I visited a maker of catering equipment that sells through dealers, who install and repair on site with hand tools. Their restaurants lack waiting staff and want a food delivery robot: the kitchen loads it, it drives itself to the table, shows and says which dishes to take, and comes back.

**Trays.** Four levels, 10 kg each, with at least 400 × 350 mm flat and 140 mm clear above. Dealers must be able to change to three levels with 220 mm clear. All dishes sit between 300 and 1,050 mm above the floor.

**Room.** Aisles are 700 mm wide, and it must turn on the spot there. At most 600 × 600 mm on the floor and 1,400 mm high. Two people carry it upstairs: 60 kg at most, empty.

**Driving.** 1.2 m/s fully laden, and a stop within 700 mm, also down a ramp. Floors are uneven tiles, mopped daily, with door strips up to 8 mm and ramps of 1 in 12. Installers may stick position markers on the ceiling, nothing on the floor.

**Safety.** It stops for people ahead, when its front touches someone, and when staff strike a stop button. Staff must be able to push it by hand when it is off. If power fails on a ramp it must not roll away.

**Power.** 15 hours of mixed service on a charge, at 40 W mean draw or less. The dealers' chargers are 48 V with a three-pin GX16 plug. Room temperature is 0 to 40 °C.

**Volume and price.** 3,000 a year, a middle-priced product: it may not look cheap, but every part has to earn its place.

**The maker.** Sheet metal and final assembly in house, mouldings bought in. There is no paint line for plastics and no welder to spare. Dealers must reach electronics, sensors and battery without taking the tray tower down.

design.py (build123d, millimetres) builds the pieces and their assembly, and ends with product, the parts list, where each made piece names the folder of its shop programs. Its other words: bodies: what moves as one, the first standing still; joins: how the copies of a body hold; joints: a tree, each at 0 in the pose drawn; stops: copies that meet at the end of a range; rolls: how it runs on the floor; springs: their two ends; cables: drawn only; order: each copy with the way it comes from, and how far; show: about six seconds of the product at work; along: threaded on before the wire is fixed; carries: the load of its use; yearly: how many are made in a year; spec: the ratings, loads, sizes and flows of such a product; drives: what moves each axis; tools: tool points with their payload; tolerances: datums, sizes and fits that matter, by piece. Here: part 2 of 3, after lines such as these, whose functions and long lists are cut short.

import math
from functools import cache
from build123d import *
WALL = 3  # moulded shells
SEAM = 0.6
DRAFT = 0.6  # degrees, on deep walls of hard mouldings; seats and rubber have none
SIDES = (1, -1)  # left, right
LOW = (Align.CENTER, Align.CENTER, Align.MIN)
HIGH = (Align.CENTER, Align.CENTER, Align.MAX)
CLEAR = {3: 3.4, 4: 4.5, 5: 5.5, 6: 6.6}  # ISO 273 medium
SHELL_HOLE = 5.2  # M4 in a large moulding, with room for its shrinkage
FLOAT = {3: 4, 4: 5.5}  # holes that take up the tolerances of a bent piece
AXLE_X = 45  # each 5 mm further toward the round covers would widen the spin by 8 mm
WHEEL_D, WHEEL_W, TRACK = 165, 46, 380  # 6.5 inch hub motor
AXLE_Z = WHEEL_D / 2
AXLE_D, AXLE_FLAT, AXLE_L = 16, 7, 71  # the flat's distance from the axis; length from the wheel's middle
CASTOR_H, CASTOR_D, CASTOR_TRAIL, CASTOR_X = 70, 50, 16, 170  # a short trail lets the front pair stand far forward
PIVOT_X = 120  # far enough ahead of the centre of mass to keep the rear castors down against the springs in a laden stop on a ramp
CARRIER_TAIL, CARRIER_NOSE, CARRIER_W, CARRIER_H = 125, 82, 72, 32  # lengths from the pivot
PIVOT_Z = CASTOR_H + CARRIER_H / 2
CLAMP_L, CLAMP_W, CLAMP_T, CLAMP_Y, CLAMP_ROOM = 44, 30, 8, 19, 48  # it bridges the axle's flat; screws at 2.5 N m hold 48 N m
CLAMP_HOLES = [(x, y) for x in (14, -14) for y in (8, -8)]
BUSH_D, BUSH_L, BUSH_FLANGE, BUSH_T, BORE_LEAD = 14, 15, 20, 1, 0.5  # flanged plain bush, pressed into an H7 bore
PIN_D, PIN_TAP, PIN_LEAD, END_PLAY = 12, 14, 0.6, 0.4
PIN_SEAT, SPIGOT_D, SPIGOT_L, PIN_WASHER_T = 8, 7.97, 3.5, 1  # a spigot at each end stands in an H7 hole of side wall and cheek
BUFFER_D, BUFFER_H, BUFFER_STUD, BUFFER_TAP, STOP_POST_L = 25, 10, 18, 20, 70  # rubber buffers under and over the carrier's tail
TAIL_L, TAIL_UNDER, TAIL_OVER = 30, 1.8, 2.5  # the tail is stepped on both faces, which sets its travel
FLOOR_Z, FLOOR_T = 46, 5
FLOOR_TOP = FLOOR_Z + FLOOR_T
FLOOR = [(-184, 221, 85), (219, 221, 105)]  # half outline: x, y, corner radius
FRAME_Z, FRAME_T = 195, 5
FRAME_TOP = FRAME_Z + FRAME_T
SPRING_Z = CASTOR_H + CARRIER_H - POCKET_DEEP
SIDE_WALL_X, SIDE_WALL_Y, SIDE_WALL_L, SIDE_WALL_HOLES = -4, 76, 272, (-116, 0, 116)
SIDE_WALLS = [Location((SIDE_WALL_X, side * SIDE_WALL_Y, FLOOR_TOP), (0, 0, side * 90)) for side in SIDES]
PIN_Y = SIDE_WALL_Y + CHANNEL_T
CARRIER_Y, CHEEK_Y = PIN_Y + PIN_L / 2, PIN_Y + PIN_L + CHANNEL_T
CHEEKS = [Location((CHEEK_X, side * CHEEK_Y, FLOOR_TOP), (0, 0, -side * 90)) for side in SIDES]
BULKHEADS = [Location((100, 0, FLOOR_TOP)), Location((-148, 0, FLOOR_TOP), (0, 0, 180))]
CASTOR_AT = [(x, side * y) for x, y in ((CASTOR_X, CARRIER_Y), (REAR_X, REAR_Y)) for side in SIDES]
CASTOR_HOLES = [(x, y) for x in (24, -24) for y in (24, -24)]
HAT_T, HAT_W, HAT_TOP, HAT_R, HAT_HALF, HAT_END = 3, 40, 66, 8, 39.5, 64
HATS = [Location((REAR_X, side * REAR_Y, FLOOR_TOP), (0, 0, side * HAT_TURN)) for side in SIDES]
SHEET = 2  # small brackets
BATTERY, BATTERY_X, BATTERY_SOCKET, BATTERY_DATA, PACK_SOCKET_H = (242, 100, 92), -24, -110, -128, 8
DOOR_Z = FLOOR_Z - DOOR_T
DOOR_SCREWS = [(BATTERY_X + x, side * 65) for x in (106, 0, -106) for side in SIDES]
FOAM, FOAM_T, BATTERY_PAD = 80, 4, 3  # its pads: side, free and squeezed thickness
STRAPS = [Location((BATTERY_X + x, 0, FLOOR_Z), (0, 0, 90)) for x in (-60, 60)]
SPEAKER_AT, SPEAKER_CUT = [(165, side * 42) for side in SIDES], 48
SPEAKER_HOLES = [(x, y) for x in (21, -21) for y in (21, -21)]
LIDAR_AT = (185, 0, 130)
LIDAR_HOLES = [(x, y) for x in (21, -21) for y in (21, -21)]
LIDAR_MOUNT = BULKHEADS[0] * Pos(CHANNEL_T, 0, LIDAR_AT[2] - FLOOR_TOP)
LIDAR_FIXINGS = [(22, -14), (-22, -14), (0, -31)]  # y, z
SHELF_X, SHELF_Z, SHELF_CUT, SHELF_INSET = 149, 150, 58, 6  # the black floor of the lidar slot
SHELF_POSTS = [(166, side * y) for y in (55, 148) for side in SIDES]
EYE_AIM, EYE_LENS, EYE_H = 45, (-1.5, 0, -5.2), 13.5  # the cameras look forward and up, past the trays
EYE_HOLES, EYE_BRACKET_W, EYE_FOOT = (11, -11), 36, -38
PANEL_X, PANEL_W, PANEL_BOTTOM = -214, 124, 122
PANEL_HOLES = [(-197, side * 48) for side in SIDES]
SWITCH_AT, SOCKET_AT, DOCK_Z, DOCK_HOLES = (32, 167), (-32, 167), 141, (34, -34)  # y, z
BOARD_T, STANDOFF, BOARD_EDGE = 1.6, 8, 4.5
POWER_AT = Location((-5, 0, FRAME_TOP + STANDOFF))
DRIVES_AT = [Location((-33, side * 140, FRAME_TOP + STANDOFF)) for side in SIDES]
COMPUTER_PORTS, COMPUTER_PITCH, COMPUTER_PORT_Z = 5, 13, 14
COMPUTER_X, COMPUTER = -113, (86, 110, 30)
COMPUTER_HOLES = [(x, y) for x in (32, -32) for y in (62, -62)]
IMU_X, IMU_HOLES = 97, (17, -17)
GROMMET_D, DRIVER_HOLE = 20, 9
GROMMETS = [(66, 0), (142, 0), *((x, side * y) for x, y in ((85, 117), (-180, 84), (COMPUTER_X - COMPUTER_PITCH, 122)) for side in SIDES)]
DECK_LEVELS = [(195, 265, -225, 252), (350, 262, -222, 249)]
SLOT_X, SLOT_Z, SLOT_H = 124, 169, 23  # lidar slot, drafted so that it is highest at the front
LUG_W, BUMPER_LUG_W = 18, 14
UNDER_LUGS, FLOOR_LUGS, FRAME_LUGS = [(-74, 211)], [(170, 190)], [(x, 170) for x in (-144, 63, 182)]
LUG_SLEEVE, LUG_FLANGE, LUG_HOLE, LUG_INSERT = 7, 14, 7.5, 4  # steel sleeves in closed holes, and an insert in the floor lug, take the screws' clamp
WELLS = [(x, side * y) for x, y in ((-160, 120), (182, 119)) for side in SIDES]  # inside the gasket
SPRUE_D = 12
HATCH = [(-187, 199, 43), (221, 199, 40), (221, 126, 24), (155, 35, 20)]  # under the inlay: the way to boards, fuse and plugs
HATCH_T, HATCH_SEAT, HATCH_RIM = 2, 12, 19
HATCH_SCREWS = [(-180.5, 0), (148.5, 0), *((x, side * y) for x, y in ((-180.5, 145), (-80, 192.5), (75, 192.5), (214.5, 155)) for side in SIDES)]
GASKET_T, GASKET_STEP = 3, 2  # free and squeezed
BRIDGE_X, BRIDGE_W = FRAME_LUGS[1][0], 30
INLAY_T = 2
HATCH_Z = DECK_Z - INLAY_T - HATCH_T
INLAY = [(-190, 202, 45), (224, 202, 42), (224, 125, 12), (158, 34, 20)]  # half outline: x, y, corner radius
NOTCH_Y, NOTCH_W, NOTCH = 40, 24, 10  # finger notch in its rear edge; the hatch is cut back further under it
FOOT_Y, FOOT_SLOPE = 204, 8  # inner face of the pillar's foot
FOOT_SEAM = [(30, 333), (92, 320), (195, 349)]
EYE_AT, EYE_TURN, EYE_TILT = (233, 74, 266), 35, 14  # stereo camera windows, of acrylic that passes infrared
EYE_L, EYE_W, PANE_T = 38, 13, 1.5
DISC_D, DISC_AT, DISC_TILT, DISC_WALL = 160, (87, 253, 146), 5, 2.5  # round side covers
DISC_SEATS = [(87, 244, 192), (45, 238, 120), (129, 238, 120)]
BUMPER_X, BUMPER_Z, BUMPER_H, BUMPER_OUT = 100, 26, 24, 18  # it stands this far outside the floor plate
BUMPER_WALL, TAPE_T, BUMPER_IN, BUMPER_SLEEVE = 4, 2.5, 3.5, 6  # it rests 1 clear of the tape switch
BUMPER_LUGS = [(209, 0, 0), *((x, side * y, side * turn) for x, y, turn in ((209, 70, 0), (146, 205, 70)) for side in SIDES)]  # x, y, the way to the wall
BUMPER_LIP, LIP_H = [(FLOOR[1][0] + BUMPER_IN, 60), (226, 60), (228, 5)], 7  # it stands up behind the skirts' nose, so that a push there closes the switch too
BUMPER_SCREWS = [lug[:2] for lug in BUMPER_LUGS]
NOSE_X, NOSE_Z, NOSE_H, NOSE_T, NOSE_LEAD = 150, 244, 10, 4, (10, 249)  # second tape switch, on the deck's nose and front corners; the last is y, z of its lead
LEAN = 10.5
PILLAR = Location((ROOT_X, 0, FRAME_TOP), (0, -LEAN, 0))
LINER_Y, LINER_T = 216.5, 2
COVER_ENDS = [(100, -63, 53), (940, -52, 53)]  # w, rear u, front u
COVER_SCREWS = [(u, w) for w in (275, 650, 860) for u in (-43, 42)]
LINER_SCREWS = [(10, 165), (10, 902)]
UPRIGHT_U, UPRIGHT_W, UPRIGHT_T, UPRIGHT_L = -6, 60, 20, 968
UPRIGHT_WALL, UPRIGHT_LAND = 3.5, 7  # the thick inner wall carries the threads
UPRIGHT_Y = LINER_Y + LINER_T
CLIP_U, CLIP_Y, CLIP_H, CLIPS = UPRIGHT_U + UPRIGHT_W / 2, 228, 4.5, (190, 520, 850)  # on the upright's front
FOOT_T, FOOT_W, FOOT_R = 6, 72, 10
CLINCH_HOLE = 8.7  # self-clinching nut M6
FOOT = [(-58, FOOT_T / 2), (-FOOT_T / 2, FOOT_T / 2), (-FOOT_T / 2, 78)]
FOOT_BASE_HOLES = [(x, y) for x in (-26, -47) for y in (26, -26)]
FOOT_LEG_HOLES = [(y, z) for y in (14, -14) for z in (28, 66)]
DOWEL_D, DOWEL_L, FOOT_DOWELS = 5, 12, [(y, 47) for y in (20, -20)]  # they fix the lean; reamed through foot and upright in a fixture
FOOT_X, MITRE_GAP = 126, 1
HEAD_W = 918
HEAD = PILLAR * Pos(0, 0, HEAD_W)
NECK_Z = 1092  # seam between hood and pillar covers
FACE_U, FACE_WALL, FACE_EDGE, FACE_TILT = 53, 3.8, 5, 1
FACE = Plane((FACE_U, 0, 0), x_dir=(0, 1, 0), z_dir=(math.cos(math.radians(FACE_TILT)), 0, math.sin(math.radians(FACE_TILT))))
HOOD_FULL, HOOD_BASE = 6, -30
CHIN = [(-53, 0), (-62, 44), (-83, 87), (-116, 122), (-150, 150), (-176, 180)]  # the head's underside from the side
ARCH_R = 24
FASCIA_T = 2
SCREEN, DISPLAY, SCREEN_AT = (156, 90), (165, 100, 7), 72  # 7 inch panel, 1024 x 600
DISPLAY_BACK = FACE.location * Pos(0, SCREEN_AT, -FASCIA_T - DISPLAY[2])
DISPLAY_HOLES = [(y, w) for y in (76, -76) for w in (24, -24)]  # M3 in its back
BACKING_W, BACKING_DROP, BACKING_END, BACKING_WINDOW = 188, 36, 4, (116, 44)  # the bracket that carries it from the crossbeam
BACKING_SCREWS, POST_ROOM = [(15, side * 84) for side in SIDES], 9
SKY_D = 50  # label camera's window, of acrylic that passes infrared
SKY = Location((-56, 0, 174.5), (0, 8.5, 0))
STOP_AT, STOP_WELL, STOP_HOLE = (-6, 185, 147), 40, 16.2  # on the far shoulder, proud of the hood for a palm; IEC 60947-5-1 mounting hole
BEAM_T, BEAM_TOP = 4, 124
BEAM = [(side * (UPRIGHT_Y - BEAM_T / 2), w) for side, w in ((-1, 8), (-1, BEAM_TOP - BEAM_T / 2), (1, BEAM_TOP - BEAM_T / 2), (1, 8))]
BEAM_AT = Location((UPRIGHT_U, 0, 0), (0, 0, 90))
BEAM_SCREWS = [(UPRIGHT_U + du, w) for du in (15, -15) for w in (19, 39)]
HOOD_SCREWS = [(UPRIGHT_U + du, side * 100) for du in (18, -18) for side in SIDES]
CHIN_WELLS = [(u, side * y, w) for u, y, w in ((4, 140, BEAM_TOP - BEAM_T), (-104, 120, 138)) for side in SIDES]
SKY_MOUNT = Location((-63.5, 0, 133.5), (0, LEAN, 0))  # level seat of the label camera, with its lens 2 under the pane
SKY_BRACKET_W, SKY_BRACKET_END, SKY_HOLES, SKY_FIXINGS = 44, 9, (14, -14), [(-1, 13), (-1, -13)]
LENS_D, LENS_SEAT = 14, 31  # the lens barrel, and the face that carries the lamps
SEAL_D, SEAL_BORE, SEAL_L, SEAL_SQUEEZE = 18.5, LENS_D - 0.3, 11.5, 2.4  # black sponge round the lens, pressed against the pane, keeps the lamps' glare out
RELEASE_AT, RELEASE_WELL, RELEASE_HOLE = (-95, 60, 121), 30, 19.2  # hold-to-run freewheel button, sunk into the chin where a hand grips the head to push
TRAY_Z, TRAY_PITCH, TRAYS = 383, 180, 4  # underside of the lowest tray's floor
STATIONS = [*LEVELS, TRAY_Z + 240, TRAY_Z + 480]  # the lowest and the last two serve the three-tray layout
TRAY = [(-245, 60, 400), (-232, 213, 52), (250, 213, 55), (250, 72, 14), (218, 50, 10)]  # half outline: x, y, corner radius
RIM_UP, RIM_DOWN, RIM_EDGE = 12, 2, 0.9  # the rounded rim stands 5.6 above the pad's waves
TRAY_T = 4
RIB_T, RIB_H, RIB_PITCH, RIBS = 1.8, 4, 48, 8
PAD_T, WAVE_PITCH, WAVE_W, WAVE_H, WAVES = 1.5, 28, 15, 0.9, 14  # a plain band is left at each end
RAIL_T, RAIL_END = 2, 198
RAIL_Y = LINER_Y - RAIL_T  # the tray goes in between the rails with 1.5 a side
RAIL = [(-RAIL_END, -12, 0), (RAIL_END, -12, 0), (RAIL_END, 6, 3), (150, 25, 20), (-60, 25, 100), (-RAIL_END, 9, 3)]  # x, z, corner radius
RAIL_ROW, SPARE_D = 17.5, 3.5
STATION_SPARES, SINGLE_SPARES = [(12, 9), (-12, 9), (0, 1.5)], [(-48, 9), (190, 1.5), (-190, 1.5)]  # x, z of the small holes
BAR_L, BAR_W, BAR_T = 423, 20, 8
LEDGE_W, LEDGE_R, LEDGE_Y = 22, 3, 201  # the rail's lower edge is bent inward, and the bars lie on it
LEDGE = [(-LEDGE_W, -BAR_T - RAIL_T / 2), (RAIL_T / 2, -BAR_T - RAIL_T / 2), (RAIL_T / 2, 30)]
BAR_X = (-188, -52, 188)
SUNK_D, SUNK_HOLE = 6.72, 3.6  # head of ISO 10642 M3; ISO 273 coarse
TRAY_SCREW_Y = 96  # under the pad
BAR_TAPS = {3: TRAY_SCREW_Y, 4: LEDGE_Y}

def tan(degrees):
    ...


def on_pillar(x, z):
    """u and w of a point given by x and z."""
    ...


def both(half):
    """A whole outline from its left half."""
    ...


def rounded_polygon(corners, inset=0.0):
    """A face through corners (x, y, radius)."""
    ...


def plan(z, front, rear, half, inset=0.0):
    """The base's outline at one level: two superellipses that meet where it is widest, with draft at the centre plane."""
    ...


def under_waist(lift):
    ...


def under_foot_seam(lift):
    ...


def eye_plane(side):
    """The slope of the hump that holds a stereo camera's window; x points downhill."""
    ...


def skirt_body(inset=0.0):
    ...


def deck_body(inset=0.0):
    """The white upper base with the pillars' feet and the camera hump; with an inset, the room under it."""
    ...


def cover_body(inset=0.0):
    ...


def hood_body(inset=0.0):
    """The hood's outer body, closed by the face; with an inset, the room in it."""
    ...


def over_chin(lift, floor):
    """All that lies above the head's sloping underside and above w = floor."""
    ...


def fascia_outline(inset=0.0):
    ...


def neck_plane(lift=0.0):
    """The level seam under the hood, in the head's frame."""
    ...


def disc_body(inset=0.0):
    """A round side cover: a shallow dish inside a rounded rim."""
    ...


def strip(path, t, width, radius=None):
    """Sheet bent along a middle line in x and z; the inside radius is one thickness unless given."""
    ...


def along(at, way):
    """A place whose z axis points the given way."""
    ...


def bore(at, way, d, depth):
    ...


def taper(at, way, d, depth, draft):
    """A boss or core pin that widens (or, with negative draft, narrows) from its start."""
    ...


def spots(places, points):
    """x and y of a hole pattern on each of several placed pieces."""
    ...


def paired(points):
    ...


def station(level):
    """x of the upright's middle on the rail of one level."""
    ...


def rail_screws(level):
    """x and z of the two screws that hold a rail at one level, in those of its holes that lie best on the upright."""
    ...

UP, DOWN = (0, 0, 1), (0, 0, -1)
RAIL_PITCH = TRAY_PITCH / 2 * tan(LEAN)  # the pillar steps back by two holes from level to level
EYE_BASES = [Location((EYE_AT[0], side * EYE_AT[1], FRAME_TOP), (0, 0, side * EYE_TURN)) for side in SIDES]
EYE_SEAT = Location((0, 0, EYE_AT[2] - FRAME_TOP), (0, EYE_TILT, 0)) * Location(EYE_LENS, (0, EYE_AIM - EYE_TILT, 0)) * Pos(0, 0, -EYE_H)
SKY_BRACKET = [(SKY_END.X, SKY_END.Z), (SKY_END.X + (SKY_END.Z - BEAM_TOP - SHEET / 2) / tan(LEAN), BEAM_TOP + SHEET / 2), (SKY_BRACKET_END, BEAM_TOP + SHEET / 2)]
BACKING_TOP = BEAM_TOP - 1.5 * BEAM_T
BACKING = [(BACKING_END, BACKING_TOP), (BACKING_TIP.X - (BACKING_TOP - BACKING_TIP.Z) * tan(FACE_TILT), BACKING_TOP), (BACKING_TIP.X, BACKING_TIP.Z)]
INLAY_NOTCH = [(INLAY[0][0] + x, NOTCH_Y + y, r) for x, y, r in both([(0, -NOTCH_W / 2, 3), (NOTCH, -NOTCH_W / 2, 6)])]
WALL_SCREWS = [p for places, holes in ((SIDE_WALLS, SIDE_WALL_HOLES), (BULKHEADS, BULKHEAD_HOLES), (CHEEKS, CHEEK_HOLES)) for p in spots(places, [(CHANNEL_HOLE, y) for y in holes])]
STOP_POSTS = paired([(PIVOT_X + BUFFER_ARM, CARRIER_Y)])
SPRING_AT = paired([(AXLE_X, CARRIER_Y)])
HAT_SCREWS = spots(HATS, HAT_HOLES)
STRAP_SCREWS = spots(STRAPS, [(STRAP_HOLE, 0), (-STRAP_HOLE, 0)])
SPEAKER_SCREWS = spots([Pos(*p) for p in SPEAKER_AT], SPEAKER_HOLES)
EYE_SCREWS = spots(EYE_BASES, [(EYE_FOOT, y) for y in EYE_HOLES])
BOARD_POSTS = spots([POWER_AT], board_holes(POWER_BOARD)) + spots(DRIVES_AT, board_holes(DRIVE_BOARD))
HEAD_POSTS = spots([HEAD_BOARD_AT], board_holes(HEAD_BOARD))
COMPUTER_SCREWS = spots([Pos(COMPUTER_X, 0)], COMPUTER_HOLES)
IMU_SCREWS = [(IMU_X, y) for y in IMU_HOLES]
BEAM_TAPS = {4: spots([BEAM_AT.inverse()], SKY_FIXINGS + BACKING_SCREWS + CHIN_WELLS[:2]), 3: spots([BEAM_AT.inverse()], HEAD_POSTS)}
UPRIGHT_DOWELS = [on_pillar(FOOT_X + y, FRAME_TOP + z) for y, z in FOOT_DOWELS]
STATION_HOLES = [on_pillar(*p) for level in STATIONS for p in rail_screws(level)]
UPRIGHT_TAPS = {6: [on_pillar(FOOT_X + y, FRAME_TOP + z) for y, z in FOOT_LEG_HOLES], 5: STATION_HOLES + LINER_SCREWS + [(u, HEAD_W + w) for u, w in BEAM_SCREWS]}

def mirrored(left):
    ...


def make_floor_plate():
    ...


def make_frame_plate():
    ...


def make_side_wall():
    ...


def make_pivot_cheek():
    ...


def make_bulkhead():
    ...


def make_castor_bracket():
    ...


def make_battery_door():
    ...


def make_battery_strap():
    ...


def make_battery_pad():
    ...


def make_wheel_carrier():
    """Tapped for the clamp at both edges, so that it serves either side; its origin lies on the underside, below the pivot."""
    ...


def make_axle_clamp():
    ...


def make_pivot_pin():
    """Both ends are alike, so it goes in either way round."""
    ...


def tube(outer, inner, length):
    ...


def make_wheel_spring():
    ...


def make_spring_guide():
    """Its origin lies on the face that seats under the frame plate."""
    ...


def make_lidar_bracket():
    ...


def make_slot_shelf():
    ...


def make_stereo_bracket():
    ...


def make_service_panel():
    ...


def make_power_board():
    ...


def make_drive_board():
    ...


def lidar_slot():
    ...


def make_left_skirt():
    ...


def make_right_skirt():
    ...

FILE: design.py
@cache
def make_left_round_cover():
    with BuildPart() as cover:
        add(disc_body())
        add([disc_body(DISC_WALL), skirt_body(-SEAM / 2)], mode=Mode.SUBTRACT)
        add([taper(p, (0, 1, 0), 6, 20, 1) & disc_body(DISC_WALL / 3) for p in DISC_SEATS])
        add([taper(p, (0, 1, 0), 2.3, 8, -DRAFT) for p in DISC_SEATS], mode=Mode.SUBTRACT)
        add(lidar_slot(), mode=Mode.SUBTRACT)
    return cover.part


def make_right_round_cover():
    return mirrored(make_left_round_cover())


def make_deck_shell():
    ledge = HATCH_Z - GASKET_STEP
    deep = ledge - FRAME_TOP
    with BuildPart() as deck:
        add(deck_body())
        add(deck_body(WALL), mode=Mode.SUBTRACT)
        add(under_foot_seam(0), mode=Mode.INTERSECT)
        add(under_waist(0), mode=Mode.SUBTRACT)
        for grow, mode in ((WALL, Mode.ADD), (0, Mode.SUBTRACT)):  # two steps down, for the hatch and for its gasket
            for z, inset in ((HATCH_Z, 0), (ledge, HATCH_SEAT)):
                with BuildSketch(Plane.XY.offset(z - grow)):
                    add(rounded_polygon(both(HATCH), inset - grow))
                extrude(amount=WALL, mode=mode)
        with BuildSketch(Plane.XY.offset(ledge)):
            add(rounded_polygon(both(HATCH), HATCH_RIM))
            with Locations((BRIDGE_X, 0)):
                Rectangle(BRIDGE_W, 2 * FOOT_Y, mode=Mode.SUBTRACT)
            with Locations(*WELLS):
                Circle(14, mode=Mode.SUBTRACT)
            with Locations(*paired(FRAME_LUGS[1:2])):  # the way to the skirts' middle screws
                Circle((BRIDGE_W + LUG_FLANGE) / 2, mode=Mode.SUBTRACT)
                Circle(LUG_FLANGE / 2 + 1)
        extrude(amount=-WALL, mode=Mode.SUBTRACT)
        add([taper((x, y, HATCH_Z), DOWN, 8.4, 9, -1) for x, y in HATCH_SCREWS])
        add([bore((x, y, HATCH_Z), DOWN, 4, 7) for x, y in HATCH_SCREWS], mode=Mode.SUBTRACT)  # blind seats of M3 heat-set inserts
        add([taper((x, y, FRAME_TOP), UP, 15, deep - 1, 1.5) for x, y in WELLS])
        add([taper((x, y, FRAME_TOP + WALL), UP, 10.5, deep, 1.5) for x, y in WELLS], mode=Mode.SUBTRACT)
        add([bore((x, y, FRAME_TOP), UP, SHELL_HOLE, WALL) for x, y in WELLS], mode=Mode.SUBTRACT)
        add(bore((BRIDGE_X, 0, ledge), DOWN, SPRUE_D, WALL), mode=Mode.SUBTRACT)  # the sprue is drilled out under the hatch
        add(bore((270, *NOSE_LEAD), (-1, 0, 0), 3, 15), mode=Mode.SUBTRACT)  # drilled for the nose switch's lead, which the switch covers
        for side in SIDES:
            with BuildSketch(eye_plane(side).offset(-PANE_T)):
                SlotOverall(EYE_L + SEAM, EYE_W + SEAM, rotation=90)
            extrude(amount=PANE_T + 0.5, taper=-EYE_TILT - 2, mode=Mode.SUBTRACT)
            with BuildSketch(eye_plane(side)):
                SlotOverall(EYE_L - 4, EYE_W - 4, rotation=90)
            extrude(amount=6, dir=DOWN, mode=Mode.SUBTRACT)
    return deck.part


def make_hatch():
    with BuildPart() as hatch:
        with BuildSketch():
            add(rounded_polygon(both(HATCH), SEAM))
            with Locations((HATCH[0][0], NOTCH_Y)):
                RectangleRounded(2 * HATCH_SEAT, NOTCH_W, 6, mode=Mode.SUBTRACT)
        extrude(amount=HATCH_T)
        with Locations(*[(x, y, HATCH_T) for x, y in HATCH_SCREWS]):
            CounterSinkHole(SUNK_HOLE / 2, SUNK_D / 2, counter_sink_angle=90)
    return hatch.part


def make_hatch_gasket():
    with BuildPart() as gasket:
        with BuildSketch():
            add(rounded_polygon(both(HATCH), HATCH_SEAT + 1))
            add(rounded_polygon(both(HATCH), HATCH_RIM), mode=Mode.SUBTRACT)
        extrude(amount=GASKET_T)
    return gasket.part


def make_deck_inlay():
    with BuildPart() as inlay:
        with BuildSketch():
            add(rounded_polygon(both(INLAY) + INLAY_NOTCH))
        extrude(amount=INLAY_T)
    return inlay.part


def make_stereo_window():
    with BuildPart() as pane:
        with BuildSketch():
            SlotOverall(EYE_L, EYE_W, rotation=90)
        extrude(amount=PANE_T)
    return pane.part


def make_bumper():
    with BuildPart() as bumper:
        with BuildSketch(Plane.XY.offset(BUMPER_Z)):
            add(rounded_polygon(both(FLOOR), -BUMPER_OUT))
        extrude(amount=BUMPER_H)
        fillet(bumper.edges().group_by(Axis.Z)[-1], 5)
        fillet(bumper.edges().group_by(Axis.Z)[0], 2)
        with BuildSketch(Plane.XY.offset(BUMPER_Z)):
            add(rounded_polygon(both(FLOOR), -BUMPER_IN))
        extrude(amount=BUMPER_H, mode=Mode.SUBTRACT)
        split(bisect_by=Plane.YZ.offset(BUMPER_X))
        with BuildSketch(Plane.XY.offset(BUMPER_Z)):  # hollow from below, so that it gives
            add(rounded_polygon(both(FLOOR), BUMPER_WALL - BUMPER_OUT))
            add(rounded_polygon(both(FLOOR), -BUMPER_IN - BUMPER_WALL), mode=Mode.SUBTRACT)
            split(bisect_by=Plane.YZ.offset(BUMPER_X + BUMPER_WALL))
        extrude(amount=BUMPER_H - BUMPER_WALL, mode=Mode.SUBTRACT)
        with BuildSketch(Plane.XY.offset(FLOOR_Z - BUMPER_WALL)):
            with Locations(*[Location((x, y, 0), turn) * Pos(20, 0) for x, y, turn in BUMPER_LUGS]):
                SlotCenterToCenter(40, BUMPER_LUG_W)
            add(rounded_polygon(both(FLOOR), -BUMPER_IN - 1), mode=Mode.INTERSECT)
            with Locations(*BUMPER_SCREWS):
                Circle(BUMPER_SLEEVE / 2, mode=Mode.SUBTRACT)
        extrude(amount=BUMPER_WALL)
        with BuildSketch(Plane.XY.offset(BUMPER_Z + BUMPER_H)):
            Polygon(*both(BUMPER_LIP)[::-1], align=None)
        extrude(amount=LIP_H)
    return bumper.part


# Pillars

def make_upright_foot():
    with BuildPart() as foot:
        add(strip(FOOT, FOOT_T, FOOT_W, FOOT_R))
        with Locations(*FOOT_BASE_HOLES):
            Hole(CLEAR[6] / 2)
        add([bore((0, y, z), (-1, 0, 0), CLEAR[6], FOOT_T) for y, z in FOOT_LEG_HOLES], mode=Mode.SUBTRACT)
        add([bore((0, y, z), (-1, 0, 0), DOWEL_D, FOOT_T) for y, z in FOOT_DOWELS], mode=Mode.SUBTRACT)
    return foot.part


def upright_section():
    """The extrusion, with two voids; its inner face lies on y = 0."""
    void = (UPRIGHT_W - 3 * UPRIGHT_WALL) / 2
    with BuildSketch(mode=Mode.PRIVATE) as section:
        RectangleRounded(UPRIGHT_W, UPRIGHT_T, 2.5, align=(Align.CENTER, Align.MIN))
        with Locations((0, UPRIGHT_LAND)), GridLocations(void + UPRIGHT_WALL, 0, 2, 1):
            RectangleRounded(void, UPRIGHT_T - UPRIGHT_LAND - UPRIGHT_WALL, 1.5, align=(Align.CENTER, Align.MIN), mode=Mode.SUBTRACT)
    return section.sketch.face()


@cache
def make_left_upright():
    with BuildPart() as upright:
        with BuildSketch(Plane((UPRIGHT_U, 0, UPRIGHT_L))):
            add(upright_section())
        extrude(amount=-UPRIGHT_L - 20)
        split(bisect_by=Plane.XY.rotated((0, LEAN, 0)).offset(MITRE_GAP))  # mitred clear of the frame plate: the foot carries it
        add([bore((u, 0, w), (0, 1, 0), d, UPRIGHT_LAND + 1) for d, points in (*UPRIGHT_TAPS.items(), (DOWEL_D, UPRIGHT_DOWELS)) for u, w in points], mode=Mode.SUBTRACT)
    return upright.part


def make_right_upright():
    return mirrored(make_left_upright())


def make_pillar_liner():
    (low, rear_low, front), (high, rear_high, _) = COVER_ENDS
    top, step, narrow = HEAD_W + WALL, HEAD_W - 24, FACE_U - FACE_WALL - SEAM
    with BuildPart() as liner:
        with BuildSketch():
            with BuildLine():
                seam = [on_pillar(x, z + SEAM) for x, z in FOOT_SEAM]
                ThreePointArc(*seam)
                Polyline(seam[2], (seam[2][0], top), (seam[0][0], top), seam[0])
            make_face()
            Polygon((rear_low + WALL, low), (front - WALL, low), (front - WALL, step - 10), (narrow, step), (narrow, high), (rear_high + WALL, high), align=None, mode=Mode.INTERSECT)
            for d, points in ((CLEAR[5], STATION_HOLES + LINER_SCREWS), (CLEAR[3], COVER_SCREWS)):
                with Locations(*points):
                    Circle(d / 2, mode=Mode.SUBTRACT)
        extrude(amount=LINER_T, dir=UP)
    return liner.part


@cache
def make_left_pillar_cover():
    with BuildPart() as cover:
        add(cover_body())
        add([cover_body(WALL), PILLAR.inverse() * under_foot_seam(SEAM)], mode=Mode.SUBTRACT)
        split(bisect_by=Plane(PILLAR.inverse() * Pos(0, 0, NECK_Z - SEAM)), keep=Keep.BOTTOM)
        add([taper((u, UPRIGHT_Y, w), (0, 1, 0), 5.8, 40, DRAFT) & cover_body(WALL / 3) for u, w in COVER_SCREWS])
        add([taper((u, UPRIGHT_Y, w), (0, 1, 0), 2.4, 30, -DRAFT) & cover_body(WALL + SEAM) for u, w in COVER_SCREWS], mode=Mode.SUBTRACT)
    return cover.part


def make_right_pillar_cover():
    return mirrored(make_left_pillar_cover())


# Head

def make_crossbeam():
    with BuildPart() as beam:
        add(strip(BEAM, BEAM_T, UPRIGHT_W))
        add([bore((-UPRIGHT_Y, u - UPRIGHT_U, w), (1, 0, 0), CLEAR[5], 2 * UPRIGHT_Y) for u, w in BEAM_SCREWS], mode=Mode.SUBTRACT)
        with BuildSketch(Plane.XY.offset(BEAM_TOP)):
            for d, points in ((32, spots([BEAM_AT.inverse()], [STOP_AT])), (CLEAR[4], spots([BEAM_AT.inverse()], HOOD_SCREWS)), *BEAM_TAPS.items()):
                with Locations(*points):
                    Circle(d / 2)
        extrude(amount=-BEAM_T, mode=Mode.SUBTRACT)
    return beam.part


def make_display_bracket():
    with BuildPart() as bracket:
        add(strip(BACKING, BEAM_T, BACKING_W))
        with BuildSketch(Plane.XY.offset(BACKING_TOP)):
            for d, points in ((FLOAT[4], BACKING_SCREWS), (POST_ROOM, HEAD_POSTS)):
                with Locations(*points):
                    Circle(d / 2)
        extrude(amount=BEAM_T, both=True, mode=Mode.SUBTRACT)
        with BuildSketch(Plane(DISPLAY_BACK)):
            RectangleRounded(*BACKING_WINDOW, 8)
            with Locations(*DISPLAY_HOLES):
                Circle(FLOAT[3] / 2)
        extrude(amount=-BEAM_T, mode=Mode.SUBTRACT)
    return bracket.part


def make_label_camera_bracket():
    with BuildPart() as bracket:
        add(strip(SKY_BRACKET, SHEET, SKY_BRACKET_W))
        add([bore((u, y, BEAM_TOP), UP, CLEAR[4], SHEET) for u, y in SKY_FIXINGS], mode=Mode.SUBTRACT)
        add([SKY_MOUNT * bore((0, y, 1), DOWN, CLEAR[3], 2 * SHEET) for y in SKY_HOLES], mode=Mode.SUBTRACT)
    return bracket.part


HOOD_BOSSES = [(u, y, BEAM_TOP) for u, y in HOOD_SCREWS] + CHIN_WELLS[2:]


def arch():
    """The opening under the face, between the pillars."""
    y = LINER_Y + 2 * ARCH_R * tan(1)
    return Solid.extrude(FACE.offset(-2 * FACE_WALL) * rounded_polygon([(LINER_Y, 0, ARCH_R), (-LINER_Y, 0, ARCH_R), (-y, -2 * ARCH_R, 0), (y, -2 * ARCH_R, 0)]), (60, 0, 0))


def make_hood():
    u, y, w = STOP_AT
    with BuildPart() as hood:
        add(hood_body())
        add(hood_body(WALL), mode=Mode.SUBTRACT)
        add(over_chin(0, HOOD_BASE + 2), mode=Mode.INTERSECT)
        split(bisect_by=neck_plane())
        add(arch(), mode=Mode.SUBTRACT)
        with BuildSketch(FACE.offset(-FACE_WALL - 1)):  # drafted for the slide that forms it
            with Locations((0, SCREEN_AT)):
                RectangleRounded(DISPLAY[0] + 2, DISPLAY[1] + 2, 2)
        extrude(amount=2 * FACE_WALL, taper=-3, mode=Mode.SUBTRACT)
        with BuildSketch(FACE):
            add(fascia_outline())
        extrude(amount=-FASCIA_T, taper=3, mode=Mode.SUBTRACT)
        add([taper(p, UP, 9, 70, 0.7) & hood_body(WALL / 3) for p in HOOD_BOSSES])
        for x, side, z in HOOD_BOSSES:  # seats of M4 heat-set inserts, cored on toward the roof
            add([bore((x, side, z), UP, 5, 9), taper((x, side, z + 9), UP, 5, 50, -DRAFT) & hood_body(WALL + SEAM)], mode=Mode.SUBTRACT)
        add(taper((u, y, w - WALL), UP, STOP_WELL + 5, 50, 10) & hood_body(WALL / 3))
        add([taper(STOP_AT, UP, STOP_WELL, 50, 10), bore((u, y, w + 1), DOWN, STOP_HOLE, 10)], mode=Mode.SUBTRACT)
        add([SKY * taper((0, 0, -PANE_T), UP, SKY_D + SEAM, 6, 11), bore(SKY.position + Vector(0, 0, 10), DOWN, SKY_D - 8, 25)], mode=Mode.SUBTRACT)
    return hood.part


def make_chin():
    with BuildPart() as chin:
        add(over_chin(0, 0))
        add(over_chin(WALL, WALL), mode=Mode.SUBTRACT)
        add(hood_body(WALL + SEAM), mode=Mode.INTERSECT)
        with Locations(*[(CHIN[0][0] - SEAM, side * (LINER_Y - SEAM + 25), 0) for side in SIDES]):  # the pillars pass here
            Box(150, 50, 60, align=(Align.MIN, Align.CENTER, Align.CENTER), mode=Mode.SUBTRACT)
        add([taper(p, DOWN, 16, 140, 1.5) & over_chin(WALL / 3, WALL / 3) for p in CHIN_WELLS])
        add([taper((u, y, w - WALL), DOWN, 11.5, 140, 1.5) for u, y, w in CHIN_WELLS], mode=Mode.SUBTRACT)
        add([bore(p, DOWN, SHELL_HOLE, WALL) for p in CHIN_WELLS], mode=Mode.SUBTRACT)
        add(taper(Vector(RELEASE_AT) + Vector(0, 0, WALL), DOWN, RELEASE_WELL + 5, 70, 2) & over_chin(WALL / 3, WALL / 3))
        add([taper(RELEASE_AT, DOWN, RELEASE_WELL, 70, 2), bore(RELEASE_AT, UP, RELEASE_HOLE, WALL)], mode=Mode.SUBTRACT)
    return chin.part


def make_fascia():
    with BuildPart() as fascia:
        with BuildSketch():
            add(fascia_outline(SEAM))
            with Locations((0, SCREEN_AT)):
                RectangleRounded(SCREEN[0] + SEAM, SCREEN[1] + SEAM, 1.3, mode=Mode.SUBTRACT)
        extrude(amount=FASCIA_T)
    return fascia.part


def make_label_window():
    with BuildPart() as pane:
        Cylinder(SKY_D / 2, PANE_T, align=LOW)
    return pane.part


def make_lens_seal():
    return tube(SEAL_D, SEAL_BORE, SEAL_L)


# Trays

TRAY_SCREWS = [(x, side * TRAY_SCREW_Y) for x in BAR_X for side in SIDES]
LEDGE_SCREWS = [(x, side * LEDGE_Y) for x in (BAR_X[0], BAR_X[-1]) for side in SIDES]
RAIL_HOLES = sorted({(round(x, 3), RAIL_ROW) for level in STATIONS for x, _ in rail_screws(level)})
SPARE_HOLES = [(station(TRAY_Z) - k * RAIL_PITCH + x, z) for k in (0, 2, 3, 4, 6) for x, z in STATION_SPARES] + SINGLE_SPARES

def make_tray():
    with BuildPart() as tray:
        for amount in (RIM_UP, -RIM_DOWN):
            with BuildSketch():
                add(rounded_polygon(both(TRAY)))
            extrude(amount=amount, taper=4)
        for start, amount in ((TRAY_T, RIM_UP), (0, -RIM_UP)):
            with BuildSketch(Plane.XY.offset(start)):
                add(rounded_polygon(both(TRAY), WALL + 0.5))
            extrude(amount=amount, taper=-4, mode=Mode.SUBTRACT)
        fillet(tray.edges().group_by(Axis.Z)[-1], RIM_EDGE)
        with BuildSketch():
            with Locations((-5, 0)), GridLocations(0, RIB_PITCH, 1, RIBS):
                Rectangle(430, RIB_T)
        extrude(amount=-RIB_H, taper=2)
        with BuildSketch():  # channels for the bars
            with Locations(*[(x, 0) for x in BAR_X]):
                Rectangle(BAR_W + 1, BAR_L + 10)
        extrude(amount=-BAR_T, taper=-4, mode=Mode.SUBTRACT)
        with Locations(*[(x, y, TRAY_T) for x, y in TRAY_SCREWS]):
            CounterSinkHole(SUNK_HOLE / 2, SUNK_D / 2, counter_sink_angle=90)
    return tray.part


def make_tray_pad():
    with BuildPart() as pad:
        with BuildSketch():
            add(rounded_polygon(both(TRAY), WALL + 1.5))
        extrude(amount=PAD_T)
        with BuildSketch(Plane.XZ):  # waves across the pad keep dishes from sliding
            with Locations((-13, PAD_T)), GridLocations(WAVE_PITCH, 0, WAVES, 1):
                Trapezoid(WAVE_W, WAVE_H, 25, align=(Align.CENTER, Align.MIN))
        extrude(amount=TRAY[1][1] - 18, both=True)
    return pad.part


@cache
def make_left_tray_rail():
    with BuildPart() as rail:
        add(Rot(0, 0, 90) * strip(LEDGE, RAIL_T, 2 * RAIL_END))
        with BuildSketch(Plane.XZ):
            add(rounded_polygon(RAIL))
            for d, points in ((CLEAR[5], RAIL_HOLES), (SPARE_D, SPARE_HOLES)):
                with Locations(*points):
                    Circle(d / 2, mode=Mode.SUBTRACT)
        extrude(amount=2 * LEDGE_W, both=True, mode=Mode.INTERSECT)
        fillet(rail.edges().filter_by(Axis.Z).group_by(Axis.Y)[0], LEDGE_R)
        with Locations(*[(x, y - RAIL_Y) for x, y in LEDGE_SCREWS if y > 0]):
            Hole(FLOAT[4] / 2)
    return rail.part


def make_right_tray_rail():
    return mirrored(make_left_tray_rail())


def make_tray_bar():
    with BuildPart() as bar:
        Box(BAR_W, BAR_L, BAR_T)
        for d, y in BAR_TAPS.items():
            with GridLocations(0, 2 * y, 1, 2):
                Hole(d / 2)
    return bar.part


# Bought units

def turned(*outlines):
    """A body of revolution about z from closed outlines of (radius, z)."""
    with BuildPart() as piece:
        with BuildSketch(Plane.XZ):
            add([rounded_polygon([(*p, 0)[:3] for p in outline]) for outline in outlines])
        revolve(axis=Axis.Z)
    return piece.part


def make_hub_stator():
    """Hollow axle, spider and 27 wound teeth; z points inboard, and the flat lies toward -y."""
    with BuildPart() as stator:
        add(turned([(4, -19), (8.5, -19), (8.5, -9), (11, -9), (11, -3), (36, -3), (36, -13), (54, -13), (54, 13), (36, 13), (36, 2), (11, 2), (11, 12), (8.5, 12), (8.5, 30), (AXLE_D / 2, 30), (AXLE_D / 2, AXLE_L), (4, AXLE_L)]))
        with PolarLocations(49, 27):
            Box(14, 2.5, 30, mode=Mode.SUBTRACT)
        with Locations((0, -AXLE_FLAT, AXLE_L)):
            Box(AXLE_D, 4, 39, align=(Align.CENTER, Align.MAX, Align.MAX), mode=Mode.SUBTRACT)
    return stator.part


def make_hub_rotor():
    """The cast rim with its ring of 30 magnets."""
    with BuildPart() as rotor:
        add(turned([(0, -23), (22, -23), (30, -20), (60, -20), (62, -22), (65, -22), (65, 17), (58, 17), (58, 13), (54.6, 13), (54.6, -13), (58, -13), (58, -16), (22, -16), (22, -9), (17.5, -9), (17.5, -19), (15, -19), (15, -20.5), (0, -20.5)]))
        with PolarLocations(55.5, 30):
            Box(4, 1, 26, mode=Mode.SUBTRACT)
    return rotor.part


def make_hub_cover():
    with BuildPart() as cover:
        add(turned([(9, 23), (15, 23), (15, 22), (17.5, 22), (17.5, 12), (22, 12), (22, 17), (64.5, 17), (64.5, 20), (28, 21), (20, 26), (9, 26)]))
        with Locations((0, 0, 20)), PolarLocations(60, 6):
            Cylinder(3.5, 2.5, align=LOW)
    return cover.part


def make_hub_bearing():
    return tube(35, 17.06, 10)


def make_hub_encoder():
    return turned([(11, 2), (30, 2), (30, 4), (18, 4), (18, 10), (11, 10)])


def make_tyre():
    r, w = WHEEL_D / 2, WHEEL_W / 2
    grooves = [p for z in (-8, 6) for p in ((r, z), (r - 1.5, z), (r - 1.5, z + 2), (r, z + 2))]
    return turned([(65, -w), (r, -w, 10), *grooves, (r, w, 10), (65, w)])


def make_castor_plate():
    with BuildPart() as plate:
        with BuildSketch():
            RectangleRounded(60, 60, 5)
            with Locations(*CASTOR_HOLES):
                Circle(3.1, mode=Mode.SUBTRACT)
        extrude(amount=-2)
        add(turned([(0, -2), (14.4, -2), (18.4, -5.6), (4, -5.6), (4, -12.2), (5.8, -12.2), (3.6, -14), (0, -14)]))  # upper race and king pin
    return plate.part


CASTOR_AXLE = Location((-CASTOR_TRAIL, 0, CASTOR_D / 2 - CASTOR_H), (90, 0, 0))


def make_castor_fork():
    x, _, z = CASTOR_AXLE.position
    with BuildPart() as fork:
        add(Rot(0, 0, 90) * strip([(-13.5, -60), (-13.5, -11), (13.5, -11), (13.5, -60)], 2, 80))
        with BuildSketch(Plane.XZ):
            add(rounded_polygon([(-20, -10, 0), (x - 12, z - 15, 7), (20, -18, 0), (20, -10, 0)]))
        extrude(amount=20, both=True, mode=Mode.INTERSECT)
        add(turned([(0, -10), (20, -10), (18.4, -6), (0, -6)]))  # lower race
        Hole(4.1)
        with Locations(CASTOR_AXLE):
            Cylinder(3, 38)
        for side in SIDES:
            with BuildSketch(Plane((x, side * 14.5, z), z_dir=(0, side, 0))):
                RegularPolygon(4.8, 6, major_radius=False)
            extrude(amount=4)
    return fork.part


def make_castor_wheel():
    r = CASTOR_D / 2
    return turned([(3.1, -12.3), (7.4, -12.3), (7.4, -4), (16.5, -4), (16.5, -10), (r, -10, 3.2), (r, 10, 3.2), (16.5, 10), (16.5, 4), (7.4, 4), (7.4, 12.3), (3.1, 12.3)])


def make_pivot_bush():
    r, b = BUSH_D / 2, PIN_D / 2 + 0.03
    return turned([(b, BUSH_T - BUSH_L), (r - 0.3, BUSH_T - BUSH_L), (r, BUSH_T - BUSH_L + 0.8), (r, 0), (BUSH_FLANGE / 2, 0), (BUSH_FLANGE / 2, BUSH_T), (b, BUSH_T)])


def make_stop_buffer():
    r = BUFFER_D / 2
    return turned([(0, -BUFFER_H), (r - 2, -BUFFER_H, 1.5), (r, 0), (r - 1, 0), (r - 1, -2), (0, -2)])


def make_stop_buffer_stud():
    r = BUFFER_D / 2 - 1
    return turned([(0, -2), (r, -2), (r, 0), (3, 0), (3, BUFFER_STUD - 0.6), (2.4, BUFFER_STUD), (0, BUFFER_STUD)])


def make_battery():
    with BuildPart() as battery:
        Box(*BATTERY, align=LOW)
        fillet(battery.edges(), 4)
        with Locations((BATTERY_SOCKET - BATTERY_X, 0, BATTERY[2])):  # XT60 socket
            Box(10, 18, PACK_SOCKET_H, align=LOW)
        with Locations((BATTERY_DATA - BATTERY_X, 0, BATTERY[2])):  # RS-485 socket
            Box(6, 10, PACK_SOCKET_H, align=LOW)
    return battery.part


def make_loudspeaker():
    with BuildPart() as speaker:
        with BuildSketch():
            RectangleRounded(52, 52, 5)
            Circle(22.5, mode=Mode.SUBTRACT)
            with Locations(*SPEAKER_HOLES):
                Circle(CLEAR[3] / 2, mode=Mode.SUBTRACT)
        extrude(amount=0.8)
        add(turned([(0, -32), (20, -32), (20, -18), (22, -18), (23.4, 0), (23.4, 0.8), (20, 2.5), (18, 0.8), (8.6, -14), (0, -11)]))  # magnet, basket and cone
    return speaker.part


def make_lidar():
    top = SLOT_Z - LIDAR_AT[2]
    with BuildPart() as lidar:
        with BuildSketch():
            RectangleRounded(56, 56, 7)
        extrude(amount=top - 12)
        add(turned([(0, top - 12), (27, top - 12), (25, top + 12, 3), (0, top + 12)]))
        add([bore((x, y, 0), UP, 3, 6) for x, y in LIDAR_HOLES], mode=Mode.SUBTRACT)
    return lidar.part


def make_stereo_camera():
    with BuildPart() as camera:
        with BuildSketch():
            RectangleRounded(13, 36, 4)
        extrude(amount=11)
        with GridLocations(0, 11, 1, 3):  # two lenses and the pattern projector
            Cylinder(3.2, EYE_H, align=LOW)
        add([bore((0, y, 0), UP, 3, 6) for y in EYE_HOLES], mode=Mode.SUBTRACT)
    return camera.part


def make_label_camera():
    with BuildPart() as camera:
        with BuildSketch():
            RectangleRounded(32, 38, 4)
        extrude(amount=24)
        Cylinder(15, LENS_SEAT, align=LOW)
        Cylinder(LENS_D / 2, 38, align=LOW)
        with PolarLocations(11.5, 8):  # infrared lamps
            Cylinder(2, 34, align=LOW)
        add([bore((0, y, 0), UP, 3, 6) for y in SKY_HOLES], mode=Mode.SUBTRACT)
    return camera.part


def make_computer():
    length, width, height = COMPUTER
    with BuildPart() as computer:
        Box(length, width + 26, SHEET, align=LOW)
        Box(length, width, height, align=LOW)
        with Locations((0, 0, height)), GridLocations(0, 8, 1, 13):  # cooling fins
            Box(length, 5, 12, mode=Mode.SUBTRACT)
        with Locations((0, 0, COMPUTER_PORT_Z)), GridLocations(COMPUTER_PITCH, width, COMPUTER_PORTS, 2):  # sockets
            Box(10, 6, 10)
        with Locations(*COMPUTER_HOLES):
            Hole(CLEAR[4] / 2)
    return computer.part


def make_inertial_unit():
    with BuildPart() as unit:
        Box(22, 42, SHEET, align=LOW)
        Box(22, 24, 12, align=LOW)
        with Locations(*[(0, y) for y in IMU_HOLES]):
            Hole(CLEAR[3] / 2)
    return unit.part


def make_display():
    with BuildPart() as display:
        Box(*DISPLAY, align=HIGH)
        with BuildSketch():
            RectangleRounded(*SCREEN, 1)
        extrude(amount=FASCIA_T)
        add([bore((x, y, -DISPLAY[2]), UP, 3, 6) for x, y in DISPLAY_HOLES], mode=Mode.SUBTRACT)
    return display.part


def make_antenna():
    with BuildPart() as antenna:
        Box(16, 70, 1, align=LOW)
    return antenna.part


def make_tape_switch():
    with BuildPart() as tape:
        with BuildSketch(Plane.XY.offset(FLOOR_Z + 0.5)):
            add(rounded_polygon(both(FLOOR), -TAPE_T))
            add(rounded_polygon(both(FLOOR)), mode=Mode.SUBTRACT)
            split(bisect_by=Plane.YZ.offset(BUMPER_X + 3))
        extrude(amount=FLOOR_T - 1)
    return tape.part


def make_nose_switch():
    """It follows the deck's flank, 0.01 clear for its adhesive."""
    with BuildPart() as tape:
        with Locations((NOSE_X, 0, NOSE_Z)):
            Box(200, 600, NOSE_H, align=(Align.MIN, Align.CENTER, Align.MIN))
        add(Solid.make_loft([plan(*level, -NOSE_T) for level in DECK_LEVELS], ruled=True), mode=Mode.INTERSECT)
        add(Solid.make_loft([plan(*level, -0.01) for level in DECK_LEVELS], ruled=True), mode=Mode.SUBTRACT)
    return tape.part


def make_stop_body():
    with BuildPart() as body:
        add(turned([(0, -9.5), (8, -9.5), (8, 0), (10, 0), (10, 5, 1.2), (6.7, 5), (6.7, 0), (0, 0)]))
    return body.part


def make_stop_contacts():
    with BuildPart() as contacts:
        with Locations((0, 0, -9.5)):
            Box(20, 20, 6, align=HIGH)
            Box(17.3, 17.8, 18.5, align=HIGH)
            with GridLocations(6, 13.3, 3, 2):
                Box(2.8, 0.5, 24.5, align=HIGH)
    return contacts.part


def make_stop_head():
    return turned([(0, 4), (6.55, 4), (6.55, 13), (15, 13, 1.5), (15, 27, 7), (0, 27)])


def make_rocker_switch():
    with BuildPart() as switch:
        Box(19, 12.7, 11, align=HIGH)
        Box(21, 15, 2, align=LOW)
        with GridLocations(7, 0, 2, 1):
            Box(0.8, 4.8, 17.1, align=HIGH)
        with BuildSketch(Plane.XZ):
            Polygon((-8.3, 2), (8.3, 2), (8.3, 5.1), (-8.3, 3.1), align=None)
        extrude(amount=5, both=True)
    return switch.part


def make_freewheel_switch():
    with BuildPart() as switch:
        add(turned([(0, -30), (8.5, -30), (8.5, -16), (9.5, -16), (9.5, 0), (11, 0), (11, 1.2), (10.2, 2), (7.35, 2), (7.35, -3.1), (0, -3.1)]))
        with Locations((0, 0, -30)), GridLocations(4.75, 0, 3, 1):
            Box(0.5, 2.8, 7, align=HIGH)
        add(bore((-6, 0, -35), (1, 0, 0), 1.2, 12), mode=Mode.SUBTRACT)
    return switch.part


def make_freewheel_button():
    return turned([(0, -0.5), (7.25, -0.5), (7.25, 2.3, 0.25), (0, 2.3)])


def make_freewheel_switch_nut():
    with BuildPart() as nut:
        with BuildSketch(Plane.XY.offset(-SHEET)):
            RegularPolygon(11, 6, major_radius=False)
            Circle(9.54, mode=Mode.SUBTRACT)
        extrude(amount=-3)
    return nut.part


def make_charging_socket():
    with BuildPart() as socket:
        add(turned([(0, -10), (8, -10), (8, 0), (9.5, 0), (9.5, 1.5), (8, 1.5), (8, 7), (6.5, 7), (6.5, -3), (0, -3)]))
        with Locations((0, 0, -5)), PolarLocations(3.3, 3):
            Cylinder(1.2, 18)
    return socket.part


def make_dock_contacts():
    with BuildPart() as block:
        with BuildSketch():
            RectangleRounded(80, 18, 3)
        extrude(amount=9)
        with GridLocations(36, 0, 2, 1):
            Box(28, 12, 11, align=LOW)
        with GridLocations(16, 0, 2, 1):
            Box(4.8, 0.8, 8, align=HIGH)
        add([bore((x, 0, 0), UP, 3, 6) for x in DOCK_HOLES], mode=Mode.SUBTRACT)
    return block.part


def make_grommet():
    r = GROMMET_D / 2
    return turned([(r - 2, -2.5, 0.5), (r - 0.5, -2.5), (r + 0.8, 0), (r, 0), (r, FRAME_T), (r + 3, FRAME_T), (r + 3, FRAME_T + 2, 1), (r - 2, FRAME_T + 2, 1)])


def hexagon(flats, height, d):
    with BuildPart() as nut:
        with BuildSketch():
            RegularPolygon(flats / 2, 6, major_radius=False)
            Circle(d / 2, mode=Mode.SUBTRACT)
        extrude(amount=height)
    return nut.part


def make_dowel():
    with BuildPart() as dowel:
        Cylinder((DOWEL_D + 0.01) / 2, DOWEL_L, align=LOW)  # m6
        chamfer(dowel.edges().filter_by(GeomType.CIRCLE), 0.5)
    return dowel.part


def make_standoff():
    with BuildPart() as post:
        add([hexagon(5.5, STANDOFF, 3), bore((0, 0, -6), UP, 3, STANDOFF)])
    return post.part


def make_clinch_nut():
    return turned([(3, -0.9), (CLINCH_HOLE / 2, -0.9), (CLINCH_HOLE / 2, 0), (5.5, 0), (5.5, 4), (3, 4)])


def make_insert(d, length):
    return turned([(d / 2, -length), (d / 2 + 0.5, -length), (d / 2 + 0.5, 0), (d / 2, 0)])


def flanged_sleeve(d, length, flange):
    return turned([(2.15, 0), (d / 2, 0), (d / 2, length), (flange / 2, length), (flange / 2, length + 1), (2.15, length + 1)])


def make_cable_clip():
    with BuildPart() as clip:
        with BuildSketch():
            Rectangle(1.5, 14, align=(Align.MIN, Align.CENTER))
            with Locations((CLIP_H, 0)):
                Circle(3.7)
                Circle(2.5, mode=Mode.SUBTRACT)
                Rectangle(5, 3.6, align=(Align.MIN, Align.CENTER), mode=Mode.SUBTRACT)
        extrude(amount=7, both=True)
    return clip.part


def screw(d, length, head, key):
    """A socket screw; head is its outline from the shank outward, as (radius, z)."""
    top = head[-1][1]
    with BuildPart() as piece:
        add(turned([(0, -length), (0.4 * d, -length), (d / 2, 0.1 * d - length), *head, (0, top)]))
        with BuildSketch(Plane.XY.offset(top)):
            RegularPolygon(key / 2, 6, major_radius=False)
        extrude(amount=-0.4 * d, mode=Mode.SUBTRACT)
    return piece.part


def cap_screw(d, length):
    head, key = {4: (7, 3), 5: (8.5, 4), 6: (10, 5)}[d]
    return screw(d, length, [(d / 2, 0), (head / 2, 0), (head / 2, d, 0.5)], key)


def button_screw(d, length):
    head, key = {3: (5.7, 2), 4: (7.6, 2.5), 5: (9.5, 3), 6: (10.5, 4)}[d]
    return screw(d, length, [(d / 2, 0), (head / 2, 0), (head / 2, 0.1 * d), (0.4 * head, 0.38 * d, 0.6 * d), (0.24 * head, 0.55 * d)], key)


def make_sunk_screw():
    return screw(3, 8, [(1.5, -1.86), (SUNK_D / 2, 0)], 2)


def make_tapping_screw():
    with BuildPart() as piece:
        add(turned([(0, -9.5), (0.3, -9.5), (1.45, -7.2), (1.45, 0), (2.75, 0), (2.75, 2.4, 1.2), (0, 2.4)]))
        with Locations((0, 0, 2.4)), PolarLocations(0, 2, angular_range=180):
            Box(2.8, 0.6, 2.6, mode=Mode.SUBTRACT)
    return piece.part


HUBS = [Plane((AXLE_X, side * TRACK / 2, AXLE_Z), x_dir=(side, 0, 0), z_dir=(0, -side, 0)).location for side in SIDES]
CARRIERS = [Pos(PIVOT_X, side * CARRIER_Y, CASTOR_H) for side in SIDES]
PIN_ENDS = [along((PIVOT_X, side * y, PIVOT_Z), (0, side * way, 0)) for side in SIDES for y, way in ((SIDE_WALL_Y, -1), (CHEEK_Y, 1))]
BUFFERS = [Pos(x, y, z) for z in (CASTOR_H + TAIL_UNDER, FRAME_Z - STOP_POST_L) for x, y in STOP_POSTS]
CASTORS = [Pos(x, y, CASTOR_H) for x, y in CASTOR_AT]
CASTOR_SEATS = CASTORS[:2] + [place * Pos(0, 0, CASTOR_H - FLOOR_TOP) for place in HATS]
CASTOR_SCREWS = spots(CASTOR_SEATS, CASTOR_HOLES)
CLAMP_Z = AXLE_Z - AXLE_FLAT - CLAMP_T
CLAMPS = [Pos(AXLE_X, side * (CARRIER_Y + CLAMP_Y), CLAMP_Z) for side in SIDES]
STOP = HEAD * Pos(*STOP_AT)
RELEASE = HEAD * along(RELEASE_AT, DOWN)


def on_panel(y, z):
    return Plane((PANEL_X, y, z), x_dir=(0, 1, 0), z_dir=(-1, 0, 0)).location


def upright_sheet(side, y, t):
    """Places a sheet drawn in x and y upright, from y outward by t."""
    return Plane.XZ.offset(-(y + t) if side > 0 else y).location


if __name__ == "__main__":
    m4, m5 = cap_screw(4, 10), cap_screw(5, 8)
    b3, b4, b5, b6 = button_screw(3, 6), button_screw(4, 8), button_screw(5, 12), button_screw(6, 12)
    long_b3, long_b4, long_b6 = button_screw(3, 8), button_screw(4, 10), button_screw(6, 16)
    sunk, tapping, standoff = make_sunk_screw(), make_tapping_screw(), make_standoff()
    skirt_sleeve = flanged_sleeve(LUG_SLEEVE, WALL, LUG_FLANGE)

    def at(piece, places):
        return [place * piece for place in places]

    def level(piece, points, z, way=UP, frame=Location()):
        return [frame * along((x, y, z), way) * piece for x, y in points]

    def inboard(piece, points, y, frame=PILLAR):
        return [frame * along((u, side * y, w), (0, -side, 0)) * piece for side in SIDES for u, w in points]

    assembly = Compound(children=[
        Pos(0, 0, FLOOR_Z) * make_floor_plate(),  # Floor plate-1
        Pos(0, 0, FRAME_Z) * make_frame_plate(),  # Frame plate-1
        *at(make_side_wall(), SIDE_WALLS),  # Side wall
        *at(make_bulkhead(), BULKHEADS),  # Bulkhead
        *at(make_pivot_cheek(), CHEEKS),  # Pivot cheek
        *at(make_battery_pad(), [place * along((0, 0, BATTERY_PAD + BATTERY[2] / 2), (-1, 0, 0)) for place in BULKHEADS]),  # Battery pad
        *level(m4, WALL_SCREWS, FLOOR_Z, DOWN),  # Floor screw, thread lock
        *level(m4, WALL_SCREWS, FRAME_TOP),  # Frame screw, thread lock
        *at(make_castor_bracket(), HATS),  # Castor bracket
        *level(m5, HAT_SCREWS, FLOOR_TOP + HAT_T),  # Castor bracket screw, thread lock
        *at(make_castor_plate(), CASTOR_SEATS),  # Castor plate
        *at(make_castor_fork(), CASTORS),  # Castor fork
        *at(make_castor_wheel(), [place * CASTOR_AXLE for place in CASTORS]),  # Castor wheel
        *level(b6, CASTOR_SCREWS, CASTOR_H - 2, DOWN),  # Castor screw, thread lock
        *level(make_clinch_nut(), spots(HATS, CASTOR_HOLES), CASTOR_H + HAT_T),  # Castor nut
        *at(make_pivot_pin(), [along((PIVOT_X, side * PIN_Y, PIVOT_Z), (0, side, 0)) for side in SIDES]),  # Pivot pin
        *at(tube(15, 5.3, PIN_WASHER_T), PIN_ENDS),  # Pin washer
        *at(b5, [place * Pos(0, 0, PIN_WASHER_T) for place in PIN_ENDS]),  # Pin screw, thread lock
        *at(make_wheel_carrier(), CARRIERS),  # Wheel carrier
        *at(make_pivot_bush(), [place * along((0, way * CARRIER_W / 2, CARRIER_H / 2), (0, way, 0)) for place in CARRIERS for way in SIDES]),  # Pivot bush
        *at(make_stop_buffer(), BUFFERS),  # Stop buffer
        *at(make_stop_buffer_stud(), BUFFERS),  # Stop buffer stud
        *level(hexagon(10, STOP_POST_L, 6), STOP_POSTS, FRAME_Z - STOP_POST_L),  # Stop post
        *level(b6, STOP_POSTS, FRAME_TOP),  # Stop post screw, thread lock
        *level(make_wheel_spring(), SPRING_AT, SPRING_Z),  # Wheel spring
        *level(make_spring_guide(), SPRING_AT, FRAME_Z, DOWN),  # Spring guide
        *level(long_b6, SPRING_AT, FRAME_TOP),  # Guide screw, thread lock
        *at(make_axle_clamp(), CLAMPS),  # Axle clamp
        *level(long_b6, spots(CLAMPS, CLAMP_HOLES), CLAMP_Z, DOWN),  # Clamp screw, thread lock
        *at(make_hub_stator(), HUBS),  # Hub motor stator
        *at(make_hub_encoder(), HUBS),  # Hub motor encoder
        *at(make_hub_rotor(), HUBS),  # Hub motor rotor
        *at(make_hub_cover(), HUBS),  # Hub motor cover
        *at(make_hub_bearing(), [place * Pos(0, 0, z) for place in HUBS for z in (-19, 12)]),  # Hub motor bearing
        *at(make_tyre(), HUBS),  # Tyre
        Pos(0, 0, DOOR_Z) * make_battery_door(),  # Battery door-1
        *level(b5, DOOR_SCREWS, DOOR_Z, DOWN),  # Door screw, thread lock
        *at(make_battery_pad(), STRAPS),  # Battery pad
        Pos(BATTERY_X, 0, FLOOR_Z + BATTERY_PAD) * make_battery(),  # Battery-1
        *at(make_battery_strap(), STRAPS),  # Battery strap
        *level(m5, STRAP_SCREWS, FLOOR_Z + SHEET),  # Strap screw, thread lock
        *level(make_loudspeaker(), SPEAKER_AT, FLOOR_Z, DOWN),  # Loudspeaker
        *level(b3, SPEAKER_SCREWS, FLOOR_Z - 0.8, DOWN),  # Loudspeaker screw
        LIDAR_MOUNT * make_lidar_bracket(),  # Lidar bracket-1
        *at(b3, [LIDAR_MOUNT * along((SHEET, y, z), (1, 0, 0)) for y, z in LIDAR_FIXINGS]),  # Lidar bracket screw
        Pos(*LIDAR_AT) * make_lidar(),  # Lidar-1
        *level(b3, LIDAR_HOLES, -SHEET, DOWN, Pos(*LIDAR_AT)),  # Lidar screw
        *at(make_stereo_bracket(), EYE_BASES),  # Stereo bracket
        *at(make_stereo_camera(), [place * EYE_SEAT for place in EYE_BASES]),  # Stereo camera
        *at(b3, [place * EYE_SEAT * along((0, y, -SHEET), DOWN) for place in EYE_BASES for y in EYE_HOLES]),  # Stereo screw
        Location() * make_service_panel(),  # Service panel-1
        on_panel(*SWITCH_AT) * make_rocker_switch(),  # Power switch-1
        on_panel(*SOCKET_AT) * make_charging_socket(),  # Charging socket-1
        on_panel(*SOCKET_AT) * Pos(0, 0, -SHEET - 3) * hexagon(19, 3, 16),  # Socket nut-1
        on_panel(0, DOCK_Z) * make_dock_contacts(),  # Dock contacts-1
        *at(b3, [along((PANEL_X + SHEET, y, DOCK_Z), (1, 0, 0)) for y in DOCK_HOLES]),  # Dock screw
        Pos(COMPUTER_X, 0, FRAME_TOP) * make_computer(),  # Navigation computer-1
        *level(b4, EYE_SCREWS + PANEL_HOLES, FRAME_Z - SHEET, DOWN),  # Mounting screw
        *level(b4, COMPUTER_SCREWS, FRAME_TOP + SHEET),  # Mounting screw
        Pos(IMU_X, 0, FRAME_TOP) * make_inertial_unit(),  # Inertial unit-1
        *level(b3, IMU_SCREWS, FRAME_TOP + SHEET),  # Inertial unit screw
        POWER_AT * make_power_board(),  # Power board-1
        *at(make_drive_board(), DRIVES_AT),  # Drive board
        *level(standoff, BOARD_POSTS, FRAME_TOP),  # Standoff
        *level(b3, BOARD_POSTS, FRAME_TOP + STANDOFF + BOARD_T),  # Board screw
        Pos(0, 0, SHELF_Z) * make_slot_shelf(),  # Slot shelf-1
        *level(b4, SHELF_POSTS, FRAME_Z - WALL, DOWN),  # Shelf screw
        *level(make_grommet(), GROMMETS, FRAME_Z),  # Grommet
        Location() * make_tape_switch(),  # Tape switch-1
        Location() * make_nose_switch(),  # Nose switch-1
        Location() * make_bumper(),  # Bumper-1
        *level(flanged_sleeve(BUMPER_SLEEVE, BUMPER_WALL, 12), BUMPER_SCREWS, FLOOR_Z, DOWN),  # Bumper sleeve
        *level(long_b4, BUMPER_SCREWS, FLOOR_Z - BUMPER_WALL - 1, DOWN),  # Bumper screw
        Location() * make_left_skirt(),  # Left skirt-1
        Location() * make_right_skirt(),  # Right skirt-1
        *level(make_insert(4, LUG_INSERT), paired(FLOOR_LUGS), FLOOR_TOP + LUG_INSERT),  # Skirt insert
        *level(skirt_sleeve, paired(UNDER_LUGS), FLOOR_Z, DOWN),  # Skirt sleeve
        *level(skirt_sleeve, paired(FRAME_LUGS), FRAME_TOP),  # Skirt sleeve
        *level(long_b4, paired(UNDER_LUGS), FLOOR_Z - WALL - 1, DOWN),  # Skirt screw
        *level(long_b4, paired(FLOOR_LUGS), FLOOR_Z, DOWN),  # Skirt screw
        *level(long_b4, paired(FRAME_LUGS), FRAME_TOP + WALL + 1),  # Skirt screw
        Location() * make_left_round_cover(),  # Left round cover-1
        Location() * make_right_round_cover(),  # Right round cover-1
